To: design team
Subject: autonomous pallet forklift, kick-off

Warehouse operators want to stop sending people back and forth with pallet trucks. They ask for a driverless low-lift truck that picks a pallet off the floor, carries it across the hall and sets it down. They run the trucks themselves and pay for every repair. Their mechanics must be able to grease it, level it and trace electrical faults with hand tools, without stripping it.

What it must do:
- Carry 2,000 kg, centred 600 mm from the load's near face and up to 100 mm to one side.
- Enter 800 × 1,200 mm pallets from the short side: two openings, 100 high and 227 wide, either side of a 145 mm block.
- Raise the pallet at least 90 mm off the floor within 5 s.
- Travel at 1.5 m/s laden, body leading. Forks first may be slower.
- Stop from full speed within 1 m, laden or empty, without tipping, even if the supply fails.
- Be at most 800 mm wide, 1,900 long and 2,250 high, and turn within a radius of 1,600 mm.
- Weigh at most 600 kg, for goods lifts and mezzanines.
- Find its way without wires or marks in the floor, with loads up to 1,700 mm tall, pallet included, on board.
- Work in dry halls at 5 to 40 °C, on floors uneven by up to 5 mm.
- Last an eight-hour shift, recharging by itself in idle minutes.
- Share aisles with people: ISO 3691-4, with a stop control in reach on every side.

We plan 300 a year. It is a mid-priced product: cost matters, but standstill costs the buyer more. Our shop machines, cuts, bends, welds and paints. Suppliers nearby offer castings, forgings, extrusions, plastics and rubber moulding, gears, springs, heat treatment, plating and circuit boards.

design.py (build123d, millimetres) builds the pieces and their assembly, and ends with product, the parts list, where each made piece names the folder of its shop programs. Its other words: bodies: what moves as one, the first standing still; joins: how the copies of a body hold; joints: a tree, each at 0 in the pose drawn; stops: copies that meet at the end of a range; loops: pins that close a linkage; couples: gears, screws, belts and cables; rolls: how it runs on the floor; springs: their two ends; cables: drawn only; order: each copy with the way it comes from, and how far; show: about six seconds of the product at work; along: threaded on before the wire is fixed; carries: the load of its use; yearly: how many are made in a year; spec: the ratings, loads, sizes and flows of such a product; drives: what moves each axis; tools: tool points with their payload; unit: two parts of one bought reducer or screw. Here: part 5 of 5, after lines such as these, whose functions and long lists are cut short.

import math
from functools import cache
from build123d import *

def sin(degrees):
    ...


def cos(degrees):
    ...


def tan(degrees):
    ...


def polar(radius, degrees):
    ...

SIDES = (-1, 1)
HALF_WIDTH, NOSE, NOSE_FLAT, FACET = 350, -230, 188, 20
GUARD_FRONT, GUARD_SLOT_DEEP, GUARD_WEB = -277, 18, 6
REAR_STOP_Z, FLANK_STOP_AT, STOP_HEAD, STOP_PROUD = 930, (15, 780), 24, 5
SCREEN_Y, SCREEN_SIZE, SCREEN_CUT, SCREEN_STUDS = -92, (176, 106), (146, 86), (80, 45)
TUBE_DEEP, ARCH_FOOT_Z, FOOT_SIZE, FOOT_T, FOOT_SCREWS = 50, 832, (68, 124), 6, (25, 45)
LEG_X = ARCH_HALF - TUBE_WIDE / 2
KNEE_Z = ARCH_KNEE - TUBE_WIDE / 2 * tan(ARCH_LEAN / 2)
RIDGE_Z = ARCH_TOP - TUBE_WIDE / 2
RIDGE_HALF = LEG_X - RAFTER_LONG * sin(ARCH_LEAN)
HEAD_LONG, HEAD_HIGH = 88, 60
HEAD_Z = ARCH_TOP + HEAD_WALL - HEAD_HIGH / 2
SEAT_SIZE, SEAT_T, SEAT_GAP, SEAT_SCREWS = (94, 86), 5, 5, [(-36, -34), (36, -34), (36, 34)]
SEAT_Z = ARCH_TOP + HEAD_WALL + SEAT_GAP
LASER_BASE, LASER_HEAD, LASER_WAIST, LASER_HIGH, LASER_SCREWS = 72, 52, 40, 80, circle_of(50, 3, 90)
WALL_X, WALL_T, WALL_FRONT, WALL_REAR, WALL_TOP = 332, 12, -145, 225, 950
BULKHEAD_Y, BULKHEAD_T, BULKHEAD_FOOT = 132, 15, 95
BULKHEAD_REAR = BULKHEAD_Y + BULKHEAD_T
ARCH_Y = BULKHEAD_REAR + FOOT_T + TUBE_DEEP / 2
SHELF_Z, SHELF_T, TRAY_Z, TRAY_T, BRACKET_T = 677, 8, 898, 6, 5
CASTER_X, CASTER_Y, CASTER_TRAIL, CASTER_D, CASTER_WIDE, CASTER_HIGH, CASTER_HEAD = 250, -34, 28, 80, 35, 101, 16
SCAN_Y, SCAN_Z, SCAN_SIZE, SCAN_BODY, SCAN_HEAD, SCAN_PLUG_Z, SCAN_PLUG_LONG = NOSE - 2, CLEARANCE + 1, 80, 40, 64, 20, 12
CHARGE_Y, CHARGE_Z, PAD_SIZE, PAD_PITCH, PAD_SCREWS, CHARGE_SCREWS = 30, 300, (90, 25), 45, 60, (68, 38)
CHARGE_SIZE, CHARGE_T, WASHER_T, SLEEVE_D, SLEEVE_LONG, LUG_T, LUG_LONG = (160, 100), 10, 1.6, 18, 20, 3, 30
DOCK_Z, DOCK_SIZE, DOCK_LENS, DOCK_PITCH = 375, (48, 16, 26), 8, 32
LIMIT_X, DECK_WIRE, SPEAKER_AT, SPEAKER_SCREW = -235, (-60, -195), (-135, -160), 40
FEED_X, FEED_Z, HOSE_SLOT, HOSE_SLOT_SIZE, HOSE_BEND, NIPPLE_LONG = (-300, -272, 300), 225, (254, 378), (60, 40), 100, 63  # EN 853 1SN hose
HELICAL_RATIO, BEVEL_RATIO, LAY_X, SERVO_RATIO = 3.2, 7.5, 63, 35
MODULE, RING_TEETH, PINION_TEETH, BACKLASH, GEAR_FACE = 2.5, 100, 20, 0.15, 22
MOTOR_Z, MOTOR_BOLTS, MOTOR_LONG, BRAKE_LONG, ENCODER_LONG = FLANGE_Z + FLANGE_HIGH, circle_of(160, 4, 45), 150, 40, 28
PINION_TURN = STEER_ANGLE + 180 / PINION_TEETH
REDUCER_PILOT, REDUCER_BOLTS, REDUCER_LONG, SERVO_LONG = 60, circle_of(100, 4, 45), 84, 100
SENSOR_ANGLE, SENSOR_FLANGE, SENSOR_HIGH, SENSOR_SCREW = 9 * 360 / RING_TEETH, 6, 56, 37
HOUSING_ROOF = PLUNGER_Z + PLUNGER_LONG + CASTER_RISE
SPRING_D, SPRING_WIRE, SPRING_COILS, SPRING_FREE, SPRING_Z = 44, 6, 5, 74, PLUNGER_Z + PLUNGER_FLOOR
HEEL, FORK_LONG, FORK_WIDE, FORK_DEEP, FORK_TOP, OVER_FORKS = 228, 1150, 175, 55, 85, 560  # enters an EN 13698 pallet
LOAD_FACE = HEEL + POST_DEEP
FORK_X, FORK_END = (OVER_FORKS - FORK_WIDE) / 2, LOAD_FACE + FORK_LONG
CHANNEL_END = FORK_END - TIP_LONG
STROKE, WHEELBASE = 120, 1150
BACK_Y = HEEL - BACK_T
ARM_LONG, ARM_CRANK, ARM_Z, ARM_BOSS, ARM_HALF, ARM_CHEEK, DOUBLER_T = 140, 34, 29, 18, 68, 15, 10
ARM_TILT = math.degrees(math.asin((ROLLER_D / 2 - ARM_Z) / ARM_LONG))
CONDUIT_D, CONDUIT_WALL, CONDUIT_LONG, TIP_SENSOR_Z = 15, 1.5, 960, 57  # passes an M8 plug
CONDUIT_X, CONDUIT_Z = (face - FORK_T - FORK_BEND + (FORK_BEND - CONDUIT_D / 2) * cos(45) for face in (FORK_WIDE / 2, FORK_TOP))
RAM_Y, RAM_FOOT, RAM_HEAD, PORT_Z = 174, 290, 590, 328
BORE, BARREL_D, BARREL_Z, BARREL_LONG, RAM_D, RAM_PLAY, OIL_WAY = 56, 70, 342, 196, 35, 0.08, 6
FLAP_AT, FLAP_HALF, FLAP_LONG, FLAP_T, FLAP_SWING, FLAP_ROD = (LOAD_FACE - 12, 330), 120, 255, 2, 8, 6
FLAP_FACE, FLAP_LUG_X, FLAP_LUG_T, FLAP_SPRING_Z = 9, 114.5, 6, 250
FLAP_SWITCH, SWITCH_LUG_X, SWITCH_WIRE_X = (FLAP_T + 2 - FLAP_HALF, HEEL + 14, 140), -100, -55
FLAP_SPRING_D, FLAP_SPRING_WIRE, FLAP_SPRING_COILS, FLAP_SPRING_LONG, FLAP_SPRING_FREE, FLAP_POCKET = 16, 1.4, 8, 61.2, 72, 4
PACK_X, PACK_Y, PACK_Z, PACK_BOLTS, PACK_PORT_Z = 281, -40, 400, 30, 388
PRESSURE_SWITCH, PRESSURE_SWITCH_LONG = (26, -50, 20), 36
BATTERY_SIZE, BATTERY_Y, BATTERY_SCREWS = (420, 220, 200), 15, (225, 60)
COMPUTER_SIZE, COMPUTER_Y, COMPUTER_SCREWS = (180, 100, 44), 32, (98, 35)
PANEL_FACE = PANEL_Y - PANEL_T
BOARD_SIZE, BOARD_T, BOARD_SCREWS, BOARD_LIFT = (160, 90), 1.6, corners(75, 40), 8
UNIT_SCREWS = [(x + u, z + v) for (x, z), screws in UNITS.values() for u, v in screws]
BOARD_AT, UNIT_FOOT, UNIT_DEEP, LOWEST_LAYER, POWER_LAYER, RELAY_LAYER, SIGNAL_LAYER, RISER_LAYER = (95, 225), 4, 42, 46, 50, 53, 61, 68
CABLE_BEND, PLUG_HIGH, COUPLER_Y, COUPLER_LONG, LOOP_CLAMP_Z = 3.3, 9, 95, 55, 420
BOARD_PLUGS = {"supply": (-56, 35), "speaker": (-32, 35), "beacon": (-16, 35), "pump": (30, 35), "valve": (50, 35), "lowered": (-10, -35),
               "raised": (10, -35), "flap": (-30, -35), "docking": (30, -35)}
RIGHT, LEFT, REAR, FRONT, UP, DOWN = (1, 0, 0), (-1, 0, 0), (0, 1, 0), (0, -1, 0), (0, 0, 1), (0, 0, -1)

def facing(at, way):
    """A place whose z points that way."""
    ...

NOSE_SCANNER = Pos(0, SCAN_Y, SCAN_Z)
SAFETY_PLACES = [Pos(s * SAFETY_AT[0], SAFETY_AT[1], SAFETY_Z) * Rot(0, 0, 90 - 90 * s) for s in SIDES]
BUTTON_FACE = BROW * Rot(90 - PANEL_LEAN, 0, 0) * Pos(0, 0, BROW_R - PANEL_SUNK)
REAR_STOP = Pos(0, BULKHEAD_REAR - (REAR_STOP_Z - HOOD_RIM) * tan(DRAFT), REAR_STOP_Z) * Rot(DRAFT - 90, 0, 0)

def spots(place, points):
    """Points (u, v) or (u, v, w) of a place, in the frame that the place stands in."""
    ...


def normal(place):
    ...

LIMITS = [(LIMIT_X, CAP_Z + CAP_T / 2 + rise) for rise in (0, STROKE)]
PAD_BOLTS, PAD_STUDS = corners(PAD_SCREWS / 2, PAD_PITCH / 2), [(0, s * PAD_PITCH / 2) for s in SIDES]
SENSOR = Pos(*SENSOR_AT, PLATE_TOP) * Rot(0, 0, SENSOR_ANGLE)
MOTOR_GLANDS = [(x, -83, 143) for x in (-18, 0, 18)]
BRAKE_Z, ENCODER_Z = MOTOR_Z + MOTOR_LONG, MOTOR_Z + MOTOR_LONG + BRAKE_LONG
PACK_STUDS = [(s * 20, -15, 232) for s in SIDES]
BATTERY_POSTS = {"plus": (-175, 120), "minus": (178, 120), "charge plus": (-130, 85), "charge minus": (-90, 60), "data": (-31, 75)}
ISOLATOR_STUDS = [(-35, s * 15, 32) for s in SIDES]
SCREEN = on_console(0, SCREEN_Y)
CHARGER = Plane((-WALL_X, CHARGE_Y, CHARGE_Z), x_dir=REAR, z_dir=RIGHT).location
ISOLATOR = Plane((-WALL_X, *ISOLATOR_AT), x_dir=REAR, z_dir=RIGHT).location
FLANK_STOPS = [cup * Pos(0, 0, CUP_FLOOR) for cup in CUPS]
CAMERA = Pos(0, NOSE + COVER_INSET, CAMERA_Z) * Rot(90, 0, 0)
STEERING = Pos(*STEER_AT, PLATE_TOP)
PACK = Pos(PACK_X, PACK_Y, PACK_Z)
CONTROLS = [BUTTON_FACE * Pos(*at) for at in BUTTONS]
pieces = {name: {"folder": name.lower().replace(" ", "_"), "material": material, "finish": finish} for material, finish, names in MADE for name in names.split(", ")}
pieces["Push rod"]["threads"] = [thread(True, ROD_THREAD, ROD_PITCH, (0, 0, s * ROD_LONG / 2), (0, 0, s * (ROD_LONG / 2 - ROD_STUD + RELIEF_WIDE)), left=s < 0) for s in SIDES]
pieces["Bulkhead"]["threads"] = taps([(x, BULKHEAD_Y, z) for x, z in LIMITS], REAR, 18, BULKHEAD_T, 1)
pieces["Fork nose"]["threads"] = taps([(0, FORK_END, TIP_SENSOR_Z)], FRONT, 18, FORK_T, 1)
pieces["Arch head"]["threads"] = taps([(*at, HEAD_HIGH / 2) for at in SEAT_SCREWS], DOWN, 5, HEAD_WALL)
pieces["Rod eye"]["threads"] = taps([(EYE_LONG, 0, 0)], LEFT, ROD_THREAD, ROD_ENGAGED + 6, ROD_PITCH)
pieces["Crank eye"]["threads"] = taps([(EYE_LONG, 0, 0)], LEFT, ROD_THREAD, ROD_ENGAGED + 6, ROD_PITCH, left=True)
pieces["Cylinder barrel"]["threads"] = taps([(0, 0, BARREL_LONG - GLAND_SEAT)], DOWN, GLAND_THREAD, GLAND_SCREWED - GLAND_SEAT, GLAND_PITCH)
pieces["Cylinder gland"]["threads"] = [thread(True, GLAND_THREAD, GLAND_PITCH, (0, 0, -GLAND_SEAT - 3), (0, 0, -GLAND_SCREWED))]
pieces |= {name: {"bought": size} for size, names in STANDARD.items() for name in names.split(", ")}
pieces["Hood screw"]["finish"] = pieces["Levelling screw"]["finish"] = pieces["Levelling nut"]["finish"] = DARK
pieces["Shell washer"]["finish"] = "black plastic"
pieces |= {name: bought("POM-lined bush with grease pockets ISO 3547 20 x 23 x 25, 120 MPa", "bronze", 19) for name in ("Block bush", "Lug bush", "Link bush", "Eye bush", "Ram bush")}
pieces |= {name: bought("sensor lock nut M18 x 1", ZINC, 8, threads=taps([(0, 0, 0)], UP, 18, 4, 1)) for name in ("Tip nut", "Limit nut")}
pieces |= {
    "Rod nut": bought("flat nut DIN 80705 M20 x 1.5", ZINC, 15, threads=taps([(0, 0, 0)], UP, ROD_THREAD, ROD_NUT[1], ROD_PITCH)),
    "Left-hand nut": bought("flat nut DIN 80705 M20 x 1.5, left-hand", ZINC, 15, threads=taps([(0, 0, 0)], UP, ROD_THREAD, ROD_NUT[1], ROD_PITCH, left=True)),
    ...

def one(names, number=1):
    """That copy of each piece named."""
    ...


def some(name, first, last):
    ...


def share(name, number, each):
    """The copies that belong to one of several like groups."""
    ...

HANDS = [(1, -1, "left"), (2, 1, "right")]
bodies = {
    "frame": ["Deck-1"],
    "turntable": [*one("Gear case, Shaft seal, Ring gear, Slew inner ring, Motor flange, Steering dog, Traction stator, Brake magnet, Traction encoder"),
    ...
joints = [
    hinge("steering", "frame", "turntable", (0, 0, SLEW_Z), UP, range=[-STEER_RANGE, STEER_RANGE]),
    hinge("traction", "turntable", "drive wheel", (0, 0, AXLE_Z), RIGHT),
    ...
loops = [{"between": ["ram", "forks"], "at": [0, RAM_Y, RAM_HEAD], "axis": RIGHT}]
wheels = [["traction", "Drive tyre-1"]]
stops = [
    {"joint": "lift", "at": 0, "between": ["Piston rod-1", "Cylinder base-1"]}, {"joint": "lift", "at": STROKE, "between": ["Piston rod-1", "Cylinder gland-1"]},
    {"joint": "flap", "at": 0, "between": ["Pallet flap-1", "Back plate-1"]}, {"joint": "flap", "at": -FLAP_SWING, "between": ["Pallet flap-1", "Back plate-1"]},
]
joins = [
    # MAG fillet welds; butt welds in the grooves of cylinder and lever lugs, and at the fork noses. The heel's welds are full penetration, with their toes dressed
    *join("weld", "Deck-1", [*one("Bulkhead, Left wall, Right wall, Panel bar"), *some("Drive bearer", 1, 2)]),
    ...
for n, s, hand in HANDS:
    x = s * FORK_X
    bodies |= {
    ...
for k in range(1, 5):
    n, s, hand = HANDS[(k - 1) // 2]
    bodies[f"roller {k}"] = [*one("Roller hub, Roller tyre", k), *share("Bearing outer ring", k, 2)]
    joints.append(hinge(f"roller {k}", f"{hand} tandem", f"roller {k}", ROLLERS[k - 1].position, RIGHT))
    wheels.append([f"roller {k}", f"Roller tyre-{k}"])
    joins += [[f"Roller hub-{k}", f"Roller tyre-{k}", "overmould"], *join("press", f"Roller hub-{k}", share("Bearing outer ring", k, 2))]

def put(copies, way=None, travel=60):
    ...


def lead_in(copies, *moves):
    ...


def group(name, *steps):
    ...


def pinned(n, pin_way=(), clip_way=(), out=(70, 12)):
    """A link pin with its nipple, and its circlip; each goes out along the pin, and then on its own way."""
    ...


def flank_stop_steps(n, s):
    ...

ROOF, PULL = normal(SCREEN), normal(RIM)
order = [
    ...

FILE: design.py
    group("forks", put("Back plate-1"), put(some("Lever lug", 1, 2) + some("Fork lug", 1, 4) + some("Ram lug", 1, 2), FRONT, 80), put("Back cap-1", UP), put([*some("Flap lug", 1, 2), "Switch lug-1"], REAR),
          put("@fork 1", REAR), put("@fork 2", REAR), put(some("Backrest post", 1, 4), REAR), put("Backrest rail-1", REAR), put("Lug bush-1", LEFT, 120), put("Lug bush-2", RIGHT, 120),
          put(some("Tip sensor", 1, 2), REAR), lead_in(some("Tip nut", 1, 2), (0, -50, 0), (0, 0, -80)),
          *[step for n, s, _ in HANDS for step in (put(f"@wheel arm {n}", DOWN, 100), put(f"Arm pin-{n}", (s, 0, 0), 190))], put(some("Dog screw", 1, 4), DOWN),
          put("@lever", FRONT, 100), put("Lever shaft-1", RIGHT, 520), put(["Circlip-13", "Grease nipple-12"], LEFT, 12), put(["Circlip-14", "Grease nipple-13"], RIGHT, 12), *pinned(3), *pinned(4),
          *[step for n in (1, 2) for step in (put(f"@upper link {n}", FRONT, 100), *pinned(8 + n))],
          put("Port hatch-1", REAR), put(some("Hatch screw", 5, 6), REAR),
          put("Proximity switch-1", RIGHT), put("Switch nut-1", RIGHT), put("Flap spring-1", REAR), put("@flap", REAR), put("Flap rod-1", RIGHT, 420), put(some("Flap clip", 1, 2), UP, 500)),
    put("@forks", REAR, 250), *[step for n in (5, 6) for step in pinned(n, [(0, 0, 75), (0, -400, 0)])], *pinned(7, out=(140, 12)), *pinned(8, out=(140, 12)),
    put(some("Blanking plug", 1, 2), LEFT), put(some("Blanking plug", 3, 4), RIGHT),
    *pinned(11, [(0, 150, 0)], [(0, 150, 0)], (95, 50)), put("Back hatch-1", REAR), put(some("Hatch screw", 1, 4), REAR),
    # Steered drive
    group("carrier", put("Drive plate-1"), put(one("Slew outer ring, Slew inner ring"), DOWN, 130), put(some("Slew screw", 1, 12), DOWN, 130), put(some("Steering stop", 1, 2), UP), put(some("Stop screw", 1, 2), UP)),
    group("motor flange", put("Motor flange-1"), put("Steering dog-1", RIGHT)),
    group("motor", put(one("Traction stator, Traction rotor, Brake magnet, Brake disc, Traction encoder")), put("Key-1", RIGHT, 100),
          put("Input pinion-1", DOWN), put("Input screw-1", DOWN, 100)),
    group("servo", put(one("Steering reducer, Steering output, Steering stator, Steering rotor, Steering encoder")), put("Pinion key-1", (*polar(1, PINION_TURN), 0)),
          put("Steering pinion-1", DOWN), put("Pinion washer-1", DOWN), put("Pinion screw-1", DOWN)),
    group("drive", put([*one("Gear case, Layshaft, Wheel shaft, Shaft seal"), *some("Taper roller bearing", 1, 2)]), put(one("Drive wheel hub, Drive tyre"), LEFT, 130),
          put(some("Wheel screw", 1, 5), LEFT, 90), put("Ring gear-1", UP, 80), put("@carrier", UP, 150), put("@motor flange", UP, 90), put(some("King screw", 1, 12), UP, 150),
          put("@motor", UP, 150), put(some("Motor screw", 1, 4), UP, 250), put("@servo", UP, 330), put(some("Reducer screw", 1, 4), UP, 280),
          put(one("Angle sensor, Measuring gear"), UP, 330), put(some("Sensor screw", 1, 2), UP, 280)),
    put(some("Bearer dowel", 1, 2), UP), put("@drive", UP, 1000), put(some("Bearer screw", 1, 6), UP, 700),
    # Hydraulics and electrics
    put("Speaker-1", DOWN, 110), put(some("Speaker screw", 1, 2), DOWN, 110), put(some("Feed-through", 1, 3), FRONT), put("Grommet-3", UP, 900),
    put(some("Limit switch", 1, 2), FRONT, 400), put(some("Limit nut", 1, 2), FRONT, 400),
    group("nose scanner", put("Scanner plate-1"), put("Obstacle scanner-1", FRONT), put(some("Scanner screw", 1, 4), REAR)), put("@nose scanner", DOWN, 90), put(some("Plate screw", 5, 6), DOWN, 20),
    *[step for n in (1, 2) for step in (group(f"scanner {n}", put(f"Scanner bracket-{n}"), put(f"Safety scanner-{n}", DOWN), put(share("Bracket screw", n, 4), UP)),
                                        lead_in(f"@scanner {n}", (0, 0, 1), (0, -180, 0)), put(share("Plate screw", n, 2), UP, 20))],
    lead_in("Battery isolator-1", (20, 0, 0), (0, -300, 0)), put(some("Isolator screw", 1, 2), LEFT), *[step for n, s, _ in HANDS for step in flank_stop_steps(n, s)],
    group("power pack", put(one("Power pack, Oil tank")), put("Hose nipple-2", REAR)), lead_in("@power pack", (-4, 0, 0), (0, -300, 0)), put(some("Pack screw", 1, 2), RIGHT),
    lead_in("Battery shelf-1", (0, 0, 2), (0, -400, 0)), put(some("Ledge screw", 1, 4), UP), put("Battery-1", UP, 300), put(some("Battery screw", 1, 4), UP, 280),
    group("electronics", put("Electronics plate-1"),
          put([*one("Main fuse, Steering fuse, Control fuse, Precharge unit, Traction controller, Steering drive, Converter, Terminal block, Safety controller, Stop relay, Brake delay, Console plug"),
               *some("Contactor", 1, 3), *some("Board spacer", 1, 4)], FRONT, 80),
          put("IO board-1", FRONT, 80), put(some("Unit screw", 1, len(UNIT_SCREWS)) + some("Board screw", 1, 4), FRONT, 90)),
    put("@electronics", FRONT, 150), put(some("Panel screw", 1, 4), FRONT, 150),
    group("tray", put("Top tray-1"), put([*some("Hood bracket", 1, 2), *some("Console bracket", 1, 2), "Hood rest-1"], UP, 120), put("Navigation computer-1", UP, 120), put(some("Computer screw", 1, 4), UP, 120)),
    put("@tray", UP, 100), put(some("Ledge screw", 5, 8), UP, 130),
    # Arch
    group("laser", put("Scanner seat-1"), put(one("Navigation scanner, Scanner window"), UP), put(some("Seat screw", 1, 3), DOWN),
          put(some("Levelling screw", 1, 3), UP, 120), put(some("Levelling nut", 1, 3), DOWN)),
    group("arch", put("Arch ridge-1"), put("Arch head-1", RIGHT, 260), put("Head cap-1", LEFT, 160), put("Head cap-2", RIGHT, 160),
          put("Arch rafter-1", LEFT), put("Arch rafter-2", RIGHT), put(one("Left arch leg, Right arch leg"), DOWN),
          put("Crossbar-1", FRONT), put(some("Arch foot", 1, 2), FRONT), put("Ridge grommet-1", DOWN), put("Ridge grommet-2", UP), put(one("Beacon base, Beacon dome"), DOWN),
          put(some("Beacon screw", 1, 2), UP, 90), put("@laser", UP)),
    put("@arch", UP, 300), put(some("Arch screw", 1, 8), REAR, 100), put(some("Grommet", 1, 2), FRONT, 400), put(some("Lead coupler", 1, 2), FRONT, 400),
    # Covers
    group("guard", put("Lift guard-1"), put("Lift curtain-1", REAR), put(some("Curtain washer", 1, 5), REAR), put(some("Curtain rivet", 1, 5), REAR)),
    lead_in("@guard", (0, 0, 320), (0, 200, 0)), put(some("Guard screw", 1, 4), UP, 120),
    group("skirt", put("Skirt-1"), put("Nose guard-1", FRONT), put(some("Cover rest", 1, 4), UP)),
    put("@skirt", FRONT, 500), put(some("Skirt screw", 1, 4), LEFT), put(some("Skirt screw", 5, 8), RIGHT),
    group("console", put("Console-1"), put("Touch screen-1", ROOF), put(some("Screen nut", 1, 4), -ROOF),
          put([*one("Key switch, Stop button, Reset button, Start button"), *some("Black button", 1, 2), *some("Selector", 1, 2)], normal(BUTTON_FACE)), put(some("Ring nut", 1, 8), -normal(BUTTON_FACE))),
    group("top", put("Hood-1"), put("@console", -PULL, 200), put("Stop button-2", normal(REAR_STOP)), put("Ring nut-9", -normal(REAR_STOP))),
    put("@top", UP, 250), put(some("Shell washer", 1, 8), ROOF), put(some("Hood screw", 1, 4) + some("Console screw", 1, 4), ROOF),
    # The console is plugged in from the front; the cover goes on last and comes off first
    group("cover", put("Front cover-1"), put(some("Clinch nut", 1, 3), RIGHT), put(some("Clinch nut", 4, 6), LEFT), put("Camera-1", FRONT), put(some("Camera screw", 1, 2), REAR, 150)),
    put("@cover", FRONT, 250), put(some("Cover screw", 1, 3), LEFT), put(some("Cover screw", 4, 6), RIGHT),
]

# Supply. 48 V, isolated from the frame: battery, isolator in the left wall, 100 A fuse, two contactors in series, then in 16 mm2 the traction controller
#   (35 A, 110 A peak) and, through a third contactor, the pump (45 A); through a 30 A fuse and 4 mm2, the steering drive (25 A peak).
#   Before the contactors close, the precharge unit fills the drives' capacitors past them at 1.1 A for a second.
#   The side contacts charge the battery at 60 A; its charge port keeps them dead until the charger answers.
#   The key switch wakes the battery. Everything draws through the isolator: locked off, it leaves no supply for any drive, coil or valve.
# 24 V, 10 A: from behind the isolator and main fuse, a 10 A fuse feeds the converter, and that the distribution block. From there one cable each
#   takes 24 V and CAN to the traction controller, steering drive, safety controller, IO board and navigation computer.
# Traction controller: three phases to the motor, the encoder's cable, and 24 V 1.5 A through the stop relay and the brake delay to release the brake's two stages.
# Brake: the first stage, 8 N m, falls at once. The delay holds the second, 14 N m, off for 0.7 s, so that the empty truck stops at about 2.8 m/s2; it would pitch at 3.7.
#   With more than about 240 kg on the forks the power pack's pressure switch opens, and both stages fall at once.
# Steering drive: the servo's motor cable, 3 x 1.5 mm2, and the cable of its encoder.
# Safety controller: reads four stop buttons, the reset button, three PL d scanners, both tip sensors, the traction encoder and the steering angle.
#   It switches the scanners' fields with speed and curve, and allows 0.3 m/s forks first. Its four outputs hold the two main contactors, the precharge
#   unit and the stop relay. A stop drops them all: the drives and the pump lose their 48 V, and the relay's contacts break the coils of brake and lowering valve.
# IO board: switches pump contactor, beacon, speaker and, through the stop relay, the lowering valve; reads lowered, raised, flap and the docking sensor.
#   After a full lift it opens the lowering valve for a moment: the piston leaves the gland, and the pressure switch feels the load alone.
# Navigation computer: supplies and reads the navigation scanner, camera, screen, selectors and push buttons.
# The leads of console, hood and camera end in the console plug, those of the arch in a coupler at each foot, those of the forks in feed-throughs in the bulkhead.
# Each sensor, coil and button has its two or more cores in one sheath. Cable ties are left out
def lay(d, finish, *runs, bend=0):
    """A cable. Each run is a body, and the corners between which the cable is tied straight to it; from run to run it hangs free."""
    through = []
    for body, *route in runs:
        points = [Vector(p) for p in route]
        ways = [(b - a).normalized() for a, b in zip(points, points[1:])]
        marks = [(points[0], ways[0])]
        for p, before, after in zip(points[1:], ways, ways[1:]):
            radius, half = bend or CABLE_BEND * d, before.get_angle(after) / 2
            crown = p + (after - before).normalized() * (radius / cos(half) - radius)
            marks += [(p - before * radius * tan(half), before), *[(crown, (before + after).normalized())] * (half > 25), (p + after * radius * tan(half), after)]
        through += [[body, [round(v, 2) for v in p], [round(v, 4) for v in way]] for p, way in [*marks, (points[-1], ways[-1])]]
    return {"d": d, "finish": finish, "through": through}


def fixed(d, finish, *route):
    return lay(d, finish, ("frame", *route))


def layer(depth):
    return lambda x, z: (x, PANEL_FACE - depth, z)


def post(name, *depths):
    """A battery terminal, and points straight ahead of it."""
    x, z = BATTERY_POSTS[name]
    return [(x, y, SHELF_Z + SHELF_T + z) for y in (BATTERY_Y - BATTERY_SIZE[1] / 2 - 14, *depths)]


def board_plug(name, depth):
    """A plug on the IO board, and a point straight ahead of it."""
    x, z = (a + b for a, b in zip(BOARD_AT, BOARD_PLUGS[name]))
    return [layer(BOARD_LIFT + BOARD_T + PLUG_HIGH)(x, z), layer(depth)(x, z)]


def behind(place, *depths):
    return spots(place, [(0, 0, -depth) for depth in depths])


def computer(x, z=923):
    return x, COMPUTER_Y - COMPUTER_SIZE[1] / 2 - 8, z


def to_the_arch(s):
    return [(s * LEG_X, -70, ARCH_FOOT_Z), (s * LEG_X, COUPLER_Y, ARCH_FOOT_Z)]


def up_the_arch(s, end):
    x = s * LEG_X
    return [(x, COUPLER_Y + COUPLER_LONG, ARCH_FOOT_Z), (x, ARCH_Y, ARCH_FOOT_Z), (x, ARCH_Y, KNEE_Z), (s * RIDGE_HALF, ARCH_Y, RIDGE_Z), (0, ARCH_Y, RIDGE_Z), (0, ARCH_Y, end)]

def to_the_feed(x, lane, z=FEED_Z):
    """Along a lane between the drive's bearer and the caster, to a feed-through."""
    return [(lane, -165, z), (lane, 30, z), (x, 75 - abs(x - lane) / 4, FEED_Z), (x, BULKHEAD_Y - 26, FEED_Z)]


def from_the_feed(x, y):
    return [(x, BULKHEAD_REAR + 12, FEED_Z), (x, y, FEED_Z), (x, y, FEED_Z + 105)]


def to_the_tip(s):
    x, end = s * (FORK_X + CONDUIT_X), FORK_END - 50
    return [(x, BACK_Y - 20, FEED_Z + 45), (x, BACK_Y - 20, CONDUIT_Z), (x, CHANNEL_END + 40, CONDUIT_Z), (s * FORK_X, end - 25, TIP_SENSOR_Z), (s * FORK_X, end, TIP_SENSOR_Z)]


def to_the_plug(x, y=-190):
    """Down from the console to a pin of the console plug."""
    return [(x, y, 790), signal(x, 755), signal(x, 723)]


def over_the_motor(x, z, top, plug):
    """Through the plate's window, and in a loop over the steering axis."""
    return [(x, -126, z), (x, -126, top), (x, 70, top), (0, 70, top), (0, 50, top)], [Vector(plug) + (0, 0, 12), plug]


def behind_the_motor(x, z, top, beside, foot, plug):
    """Through the plate's window, down the bulkhead, and from there in a long loop, which takes the twist, to a plug near the steering axis."""
    y = BULKHEAD_Y - 4
    return [(x, -126, z), (x, -126, top), (x, y, top), (x, y, foot), (beside, y, foot), (beside, y, LOOP_CLAMP_Z)], [Vector(plug) + (0, 0, 12), plug]


RED, LEAD, SIGNAL, SAFE, PHASE = "#c0281e rubber", "black rubber", "#6d7075 rubber", "#e8c012 rubber", "#e8731a rubber"
lowest, power, relay, signal, riser = layer(LOWEST_LAYER), layer(POWER_LAYER), layer(RELAY_LAYER), layer(SIGNAL_LAYER), layer(RISER_LAYER)
SERVO_PLUGS = spots(STEERING * Pos(0, 0, REDUCER_LONG), [(0, -38, SERVO_LONG - 15), (0, -38, SERVO_LONG + 14)])
SAFETY_PLUGS = [spots(place, [(0, 0, 12), (0, 0, 32)]) for place in SAFETY_PLACES]
ISOLATOR_OUT, ISOLATOR_IN = (spots(ISOLATOR, [(x - depth, y, z) for depth in depths]) for (x, y, z), depths in zip(ISOLATOR_STUDS, ((12, 53), (77, 12))))
CHARGE_MINUS, CHARGE_PLUS = (spots(CHARGER, [(-depth, y, SLEEVE_LONG + 5) for depth in (LUG_LONG, 100)]) for _, y in PAD_STUDS)
PUMP_PLUS, PUMP_MINUS = (spots(PACK, [(x, y - depth, z - 5) for depth in (42, 8)]) for x, y, z in PACK_STUDS)
VALVE_PLUG, SENSOR_PLUG = spots(PACK, [(-15, -76, 65), (-15, -76, 35)]), behind(SENSOR, -SENSOR_HIGH - 8, -SENSOR_HIGH - 28)
PRESSURE_PLUG = behind(PACK * facing(PRESSURE_SWITCH, REAR), PRESSURE_SWITCH_LONG, PRESSURE_SWITCH_LONG + 22)
SCAN_PLUG = spots(NOSE_SCANNER, [(0, SCAN_SIZE / 2 + SCAN_PLUG_LONG + depth, SCAN_PLUG_Z) for depth in (0, 16)])
MOTOR_LEADS = [
    (SIGNAL, [signal(-30, 259), riser(-30, 290), riser(-50, 330), riser(-50, 436)], over_the_motor(-50, 436, 652, (0, -50, ENCODER_Z + 8))),
    (SIGNAL, [signal(45, 426), signal(-57, 426)], behind_the_motor(-57, 426, 644, -98, 393, (0, -18, ENCODER_Z + ENCODER_LONG + 8))),
    (SAFE, [signal(-112, 279), riser(-112, 320), riser(-112, 436), (-112, -126, 436)], behind_the_motor(-64, 436, 636, -91, 400, (0, 4, ENCODER_Z + ENCODER_LONG + 8))),
]
HOSE_Y, HOSE_X = PACK_Y + 50 + NIPPLE_LONG, BARREL_D / 2 + NIPPLE_LONG
cables = [
    # 48 V
    fixed(8, RED, *post("plus", -152), ISOLATOR_IN[0] + (0, 0, 230), *ISOLATOR_IN),
    fixed(8, RED, *ISOLATOR_OUT, (-224, -128, 560), power(-218, 600), power(-183, 600)),
    fixed(8, RED, power(-107, 600), power(-74, 600)), fixed(8, RED, power(-26, 600), power(6, 600)),
    fixed(8, RED, power(46, 592), power(46, 523)), fixed(8, RED, power(54, 600), power(70, 600)), fixed(8, RED, power(86, 600), power(101, 600)),
    fixed(8, RED, power(149, 600), power(185, 600), (261, -160, 590), *PUMP_PLUS),
    fixed(8, LEAD, *post("minus", -208), (178, -208, 515), power(138, 515)),
    fixed(8, LEAD, power(130, 507), power(130, 470), power(200, 470), (301, -150, 580), *PUMP_MINUS),
    fixed(4, RED, layer(52)(72, 564), signal(50, 552), signal(-180, 560), signal(-180, 526)),
    fixed(4, LEAD, power(124, 521), signal(80, 562), (-190, -204, 570), signal(-190, 526)),
    fixed(4, RED, power(-115, 608), power(-115, 630)), fixed(4, RED, power(-115, 646), power(-115, 660), power(-145, 682), power(-145, 701)),
    fixed(4, RED, lowest(-145, 646), lowest(-145, 661), lowest(70, 661), layer(14)(130, 661), layer(14)(207, 661), layer(14)(207, 470), signal(181, 420), signal(181, 369)),
    fixed(4, LEAD, power(136, 509), signal(150, 492), signal(169, 440), signal(169, 369)),
    fixed(4, RED, power(-105, 709), power(-85, 709), power(-70, 668), power(46, 668), power(46, 608)),
    fixed(8, RED, *CHARGE_PLUS, (-276, -156, 370), (-276, -156, 770), *post("charge plus", -156)[::-1]),
    fixed(8, LEAD, *CHARGE_MINUS, (-262, -168, 330), (-262, -168, 745), *post("charge minus", -168)[::-1]),
    # Motors, brake and encoders, with their loops over the steering axis
    *[lay(8, PHASE, ("frame", power(-4, z), power(x, z), (x, -108, z), (x, -108, 664), (x, y, 664), (gland[0], y, 664), (gland[0], y - 40, 664)),
          ("turntable", Vector(gland) + (0, 0, MOTOR_Z + 30), Vector(gland) + (0, 0, MOTOR_Z)))
      for (x, y, z), gland in zip(((-78, 92, 505), (-92, 104, 480), (-106, 116, 455)), MOTOR_GLANDS)],
    *[lay(4, finish, ("frame", *start, *tied), ("turntable", *turning)) for finish, start, (tied, turning) in MOTOR_LEADS],
    fixed(7, PHASE, relay(-155, 526), relay(-155, 554), (-121, -165, 545), (-121, -130, 545), SERVO_PLUGS[0] + (0, -30, 0), SERVO_PLUGS[0]),
    fixed(5, SIGNAL, signal(-170, 526), signal(-170, 548), signal(-115, 548), (-115, -130, 548), (-115, -100, 560), SERVO_PLUGS[1] + (0, -30, 0), SERVO_PLUGS[1]),
    # 24 V and CAN
    fixed(6, LEAD, signal(93, 327), signal(-30, 327), signal(-60, 345), signal(-85, 345)),
    fixed(5, SIGNAL, signal(-170, 351), signal(-170, 414)), fixed(5, SIGNAL, signal(-170, 339), signal(-170, 279)),
    fixed(5, SIGNAL, signal(-95, 351), signal(-95, 392), signal(55, 392), signal(55, 416)),
    fixed(5, SIGNAL, *board_plug("supply", SIGNAL_LAYER), signal(39, 300), signal(-90, 300), signal(-90, 339)),
    fixed(6, SIGNAL, signal(-145, 351), riser(-145, 400), riser(-145, 740), (-60, -130, 850), (-60, -110, 923), computer(-60)),
    fixed(4, SIGNAL, signal(-48, 717), signal(-70, 717), (-62, -135, 760), *post("data", -135)[::-1]),
    fixed(4, SIGNAL, (-25, -109, 760), (-25, -128, 760), (-25, -128, 923), computer(-25)),
    # Stop circuit
    *[fixed(4, SAFE, signal(x, 279), riser(x, 320), riser(x, 530), riser(coil, 550), signal(coil, 572)) for x, coil in ((-105, -50), (-80, 30))],
    fixed(4, SAFE, signal(-162, 279), riser(-162, 320), riser(-162, 650), signal(-162, 687)),
    fixed(4, SAFE, relay(-75, 273), relay(-15, 273), relay(-15, 340)),
    fixed(4, SIGNAL, relay(45, 420), relay(5, 420), relay(5, 380)), fixed(4, SIGNAL, relay(0, 340), relay(0, 315), relay(-9, 290), relay(-9, 259)),
    fixed(4, SIGNAL, *PRESSURE_PLUG, (215, -178, 290), lowest(150, 290), lowest(-20, 290), lowest(-20, 259)),
    *[fixed(4, SAFE, *behind(place, 38, 75), (s * 250, -192, FLANK_STOP_AT[1]), (s * 250, -192, 305), lowest(x, 305), lowest(x, 279)) for s, place, x in zip(SIDES, FLANK_STOPS, (-153, -92))],
    fixed(4, SIGNAL, *board_plug("valve", RELAY_LAYER), relay(145, 310), relay(25, 310), relay(25, 340)),
    fixed(4, SIGNAL, relay(25, 380), relay(25, 402), relay(185, 402), (266, -160, 465), *VALVE_PLUG),
    fixed(6, SAFE, signal(-130, 279), riser(-130, 320), riser(-130, 625), riser(-40, 650), signal(-40, 687)),
    fixed(4, SAFE, *SENSOR_PLUG, (145, 30, 430), (145, -112, 430), (-120, -112, 430), riser(-120, 430), riser(-120, 320), signal(-120, 279)),
    fixed(4, SAFE, *SAFETY_PLUGS[0], (-245, -165, 200), (-205, -198, 176), signal(-170, 176), signal(-170, 201)),
    fixed(4, SAFE, *SAFETY_PLUGS[1], (245, -165, 200), (205, -198, 168), signal(160, 168), signal(-80, 168), signal(-80, 201)),
    fixed(4, SAFE, *SCAN_PLUG, SCAN_PLUG[1] + (-57, 0, 0), (-57, -199, SCAN_PLUG[1].Z), (-57, -199, 148), signal(-95, 158), signal(-95, 201)),
    fixed(4, SAFE, relay(-155, 201), relay(-155, 184), relay(-200, 184), *to_the_feed(FEED_X[0], -226)),
    fixed(4, SAFE, relay(-110, 201), relay(-110, 161), relay(195, 161), *to_the_feed(FEED_X[2], 224)),
    *[lay(4, SAFE, ("frame", *from_the_feed(x, 186)), ("forks", *to_the_tip(s))) for s, x in ((-1, FEED_X[0]), (1, FEED_X[2]))],
    # IO board
    fixed(4, SIGNAL, *board_plug("speaker", 47), (20, -195, 245), (-63, -195, 185), (-63, -195, 85), (SPEAKER_AT[0] + 6, -196, 85)),
    fixed(4, SIGNAL, *board_plug("beacon", RISER_LAYER), riser(79, 640), riser(130, 700), (150, -150, ARCH_FOOT_Z), (250, -130, ARCH_FOOT_Z), *to_the_arch(1)),
    fixed(4, SIGNAL, *up_the_arch(1, HEAD_Z - HEAD_HIGH / 2 + 14)),
    fixed(4, SIGNAL, *board_plug("pump", RISER_LAYER), riser(125, 540), signal(125, 572)),
    *[fixed(4, SIGNAL, *board_plug(name, 36), (40, -184, low), (x, -184, low), (x, -184, 690), (x, -120, 712), (LIMIT_X, 20, z), (LIMIT_X, BULKHEAD_REAR - 47, z))
      for name, x, low, (_, z) in zip(("lowered", "raised"), (-232, -238), (160, 154), LIMITS)],
    fixed(4, SIGNAL, *board_plug("docking", 36), (60, -184, 148), (-244, -184, 148), (-244, -184, DOCK_Z), (-244, CHARGE_Y, DOCK_Z), (DOCK_SIZE[2] - WALL_X, CHARGE_Y, DOCK_Z)),
    fixed(4, SIGNAL, *board_plug("flap", 42), (25, -190, 168), (-200, -190, 168), *to_the_feed(FEED_X[1], -219)),
    lay(4, SIGNAL, ("frame", *from_the_feed(FEED_X[1], 174)),
        ("forks", (-240, 166, FEED_Z + 45), (-240, 166, 235), (-160, 166, 235), (SWITCH_WIRE_X, 178, FLAP_SWITCH[2]), (SWITCH_WIRE_X, *FLAP_SWITCH[1:]), Vector(FLAP_SWITCH) + (45, 0, 0))),
    # Navigation computer and console
    fixed(5, SIGNAL, computer(-75), (-75, -112, 923), (-85, -118, 835), (-250, -125, ARCH_FOOT_Z), *to_the_arch(-1)),
    fixed(5, SIGNAL, *up_the_arch(-1, SEAT_Z + SEAT_T - 2)),
    fixed(8, SIGNAL, signal(68, 693), signal(100, 693), (100, -130, 790), (70, -108, 860), (70, -108, 923), computer(70)),
    *[fixed(4, SAFE if k in (1, 5) else SIGNAL, *behind(CONTROLS[k], 38, 58), *to_the_plug(x)) for k, x in ((4, -42), (0, -32), (5, -22), (1, -12), (2, 32), (6, 42), (3, 52), (7, 62))],
    fixed(5, SIGNAL, *behind(CAMERA, 10, 85), *to_the_plug(0, -150)),
    fixed(5, SIGNAL, *spots(SCREEN, [(40, SCREEN_CUT[1] / 2 - 16, -32), (40, SCREEN_CUT[1] / 2 - 16, -62)]), (22, -125, 900), *to_the_plug(22, -150)),
    fixed(4, SAFE, *behind(REAR_STOP, 38, 54), (118, 88, 927), (118, -45, 927), (90, -95, 915), (11, -125, 860), *to_the_plug(11, -150)),
    # Pressure hose
    lay(12, LEAD, ("frame", (PACK_X, HOSE_Y, PACK_PORT_Z), (PACK_X, RAM_Y, PACK_PORT_Z), (177, RAM_Y, PORT_Z + 20)),
        ("barrel", (HOSE_X + 8, RAM_Y, PORT_Z), (HOSE_X, RAM_Y, PORT_Z)), bend=HOSE_BEND),
]


def lifted(height):
    """The lift at a height, with the tandems level on the floor."""
    swing = ARM_TILT + math.degrees(math.asin(height / ARM_LONG - sin(ARM_TILT)))
    return {"lift": height, "left tandem": round(swing, 1), "right tandem": round(swing, 1)}


LIFT_STEPS = range(0, STROKE + 1, STROKE // 6)
STEERING_RATIO = RING_TEETH / PINION_TEETH
product = {
    "name": "Driverless low-lift pallet truck",
    "yearly": 300,
    "pieces": pieces,
    "bodies": bodies,
    "joins": joins,
    "joints": joints,
    "loops": loops,
    "stops": stops,
    "couples": [
        {"follows": "layshaft", "drive": "traction", "ratio": BEVEL_RATIO, "between": ["Layshaft-1", "Wheel shaft-1"], "unit": True},
        {"follows": "traction rotor", "drive": "layshaft", "ratio": -HELICAL_RATIO, "between": ["Input pinion-1", "Layshaft-1"], "unit": True},
        {"follows": "pinion", "drive": "steering", "ratio": -STEERING_RATIO, "between": ["Steering pinion-1", "Ring gear-1"]},
        {"follows": "measuring gear", "drive": "steering", "ratio": -STEERING_RATIO, "between": ["Measuring gear-1", "Ring gear-1"]},
        {"follows": "steering rotor", "drive": "pinion", "ratio": SERVO_RATIO, "between": ["Steering rotor-1", "Steering output-1"], "unit": True},
    ],
    "springs": [
        *[{"copy": f"Caster spring-{n}", "from": [f"{hand} plunger", [s * CASTER_X, CASTER_Y, SPRING_Z]], "to": ["frame", [s * CASTER_X, CASTER_Y, HOUSING_ROOF]]} for n, s, hand in HANDS],
        {"copy": "Flap spring-1", "from": ["forks", [0, HEEL - FLAP_POCKET, FLAP_SPRING_Z]], "to": ["flap", [0, HEEL - FLAP_POCKET + FLAP_SPRING_LONG, FLAP_SPRING_Z]]},
    ],
    # Traction: 4.8 N m x 24 x 0.9. Steering: 1.27 N m x 175 x 0.85. Lift: 11 and 13 MPa on a 56 mm piston; weight asks 21.2 kN, with friction 24 to 26.7.
    # The ram only pushes, at 40 mm/s empty and 30 laden; weight lowers it, and its brake is the power pack's check valve
    "drives": [
        {"joint": "traction", "by": ["Traction stator-1", "Traction rotor-1"], "rated": 100, "peak": 250, "speed": 747, "brake": True},
        {"joint": "steering", "by": ["Steering stator-1", "Steering rotor-1"], "rated": 180, "peak": 450, "speed": 100},
        {"joint": "lift", "by": ["Cylinder barrel-1", "Piston rod-1"], "rated": 27000, "peak": 32000, "speed": 40, "brake": True},
    ],
    "tools": [{"on": "Fork-2", "at": [0, LOAD_FACE + 600, FORK_TOP], "payload_kg": 2000}],
    "rolls": {"along": FRONT, "wheels": wheels, "driven_by": "traction"},
    "carries": [{"on": ["Fork-1", "Fork-2"], "newtons": 19620}],
    "cables": cables,
    "order": order,
    "show": [
        {"move": {"steering": 90}, "seconds": 0.8}, {"move": {"steering": -30}, "seconds": 0.8}, {"move": {"steering": 0}, "seconds": 0.4},
        {"move": {"traction": -400}, "seconds": 1.3}, {"move": {"flap": -FLAP_SWING}, "light": True, "seconds": 0.2},
        *[{"move": lifted(height), "seconds": 0.25, "steady": True} for height in LIFT_STEPS[1:]],
        {"move": {"traction": 200}, "seconds": 1.6},
    ],
    "spec": {"size": [2 * HALF_WIDTH, FORK_END - GUARD_FRONT, SEAT_Z + SEAT_T + LASER_HIGH], "grams": 540000, "volts": 48, "run_hours": 8},
}
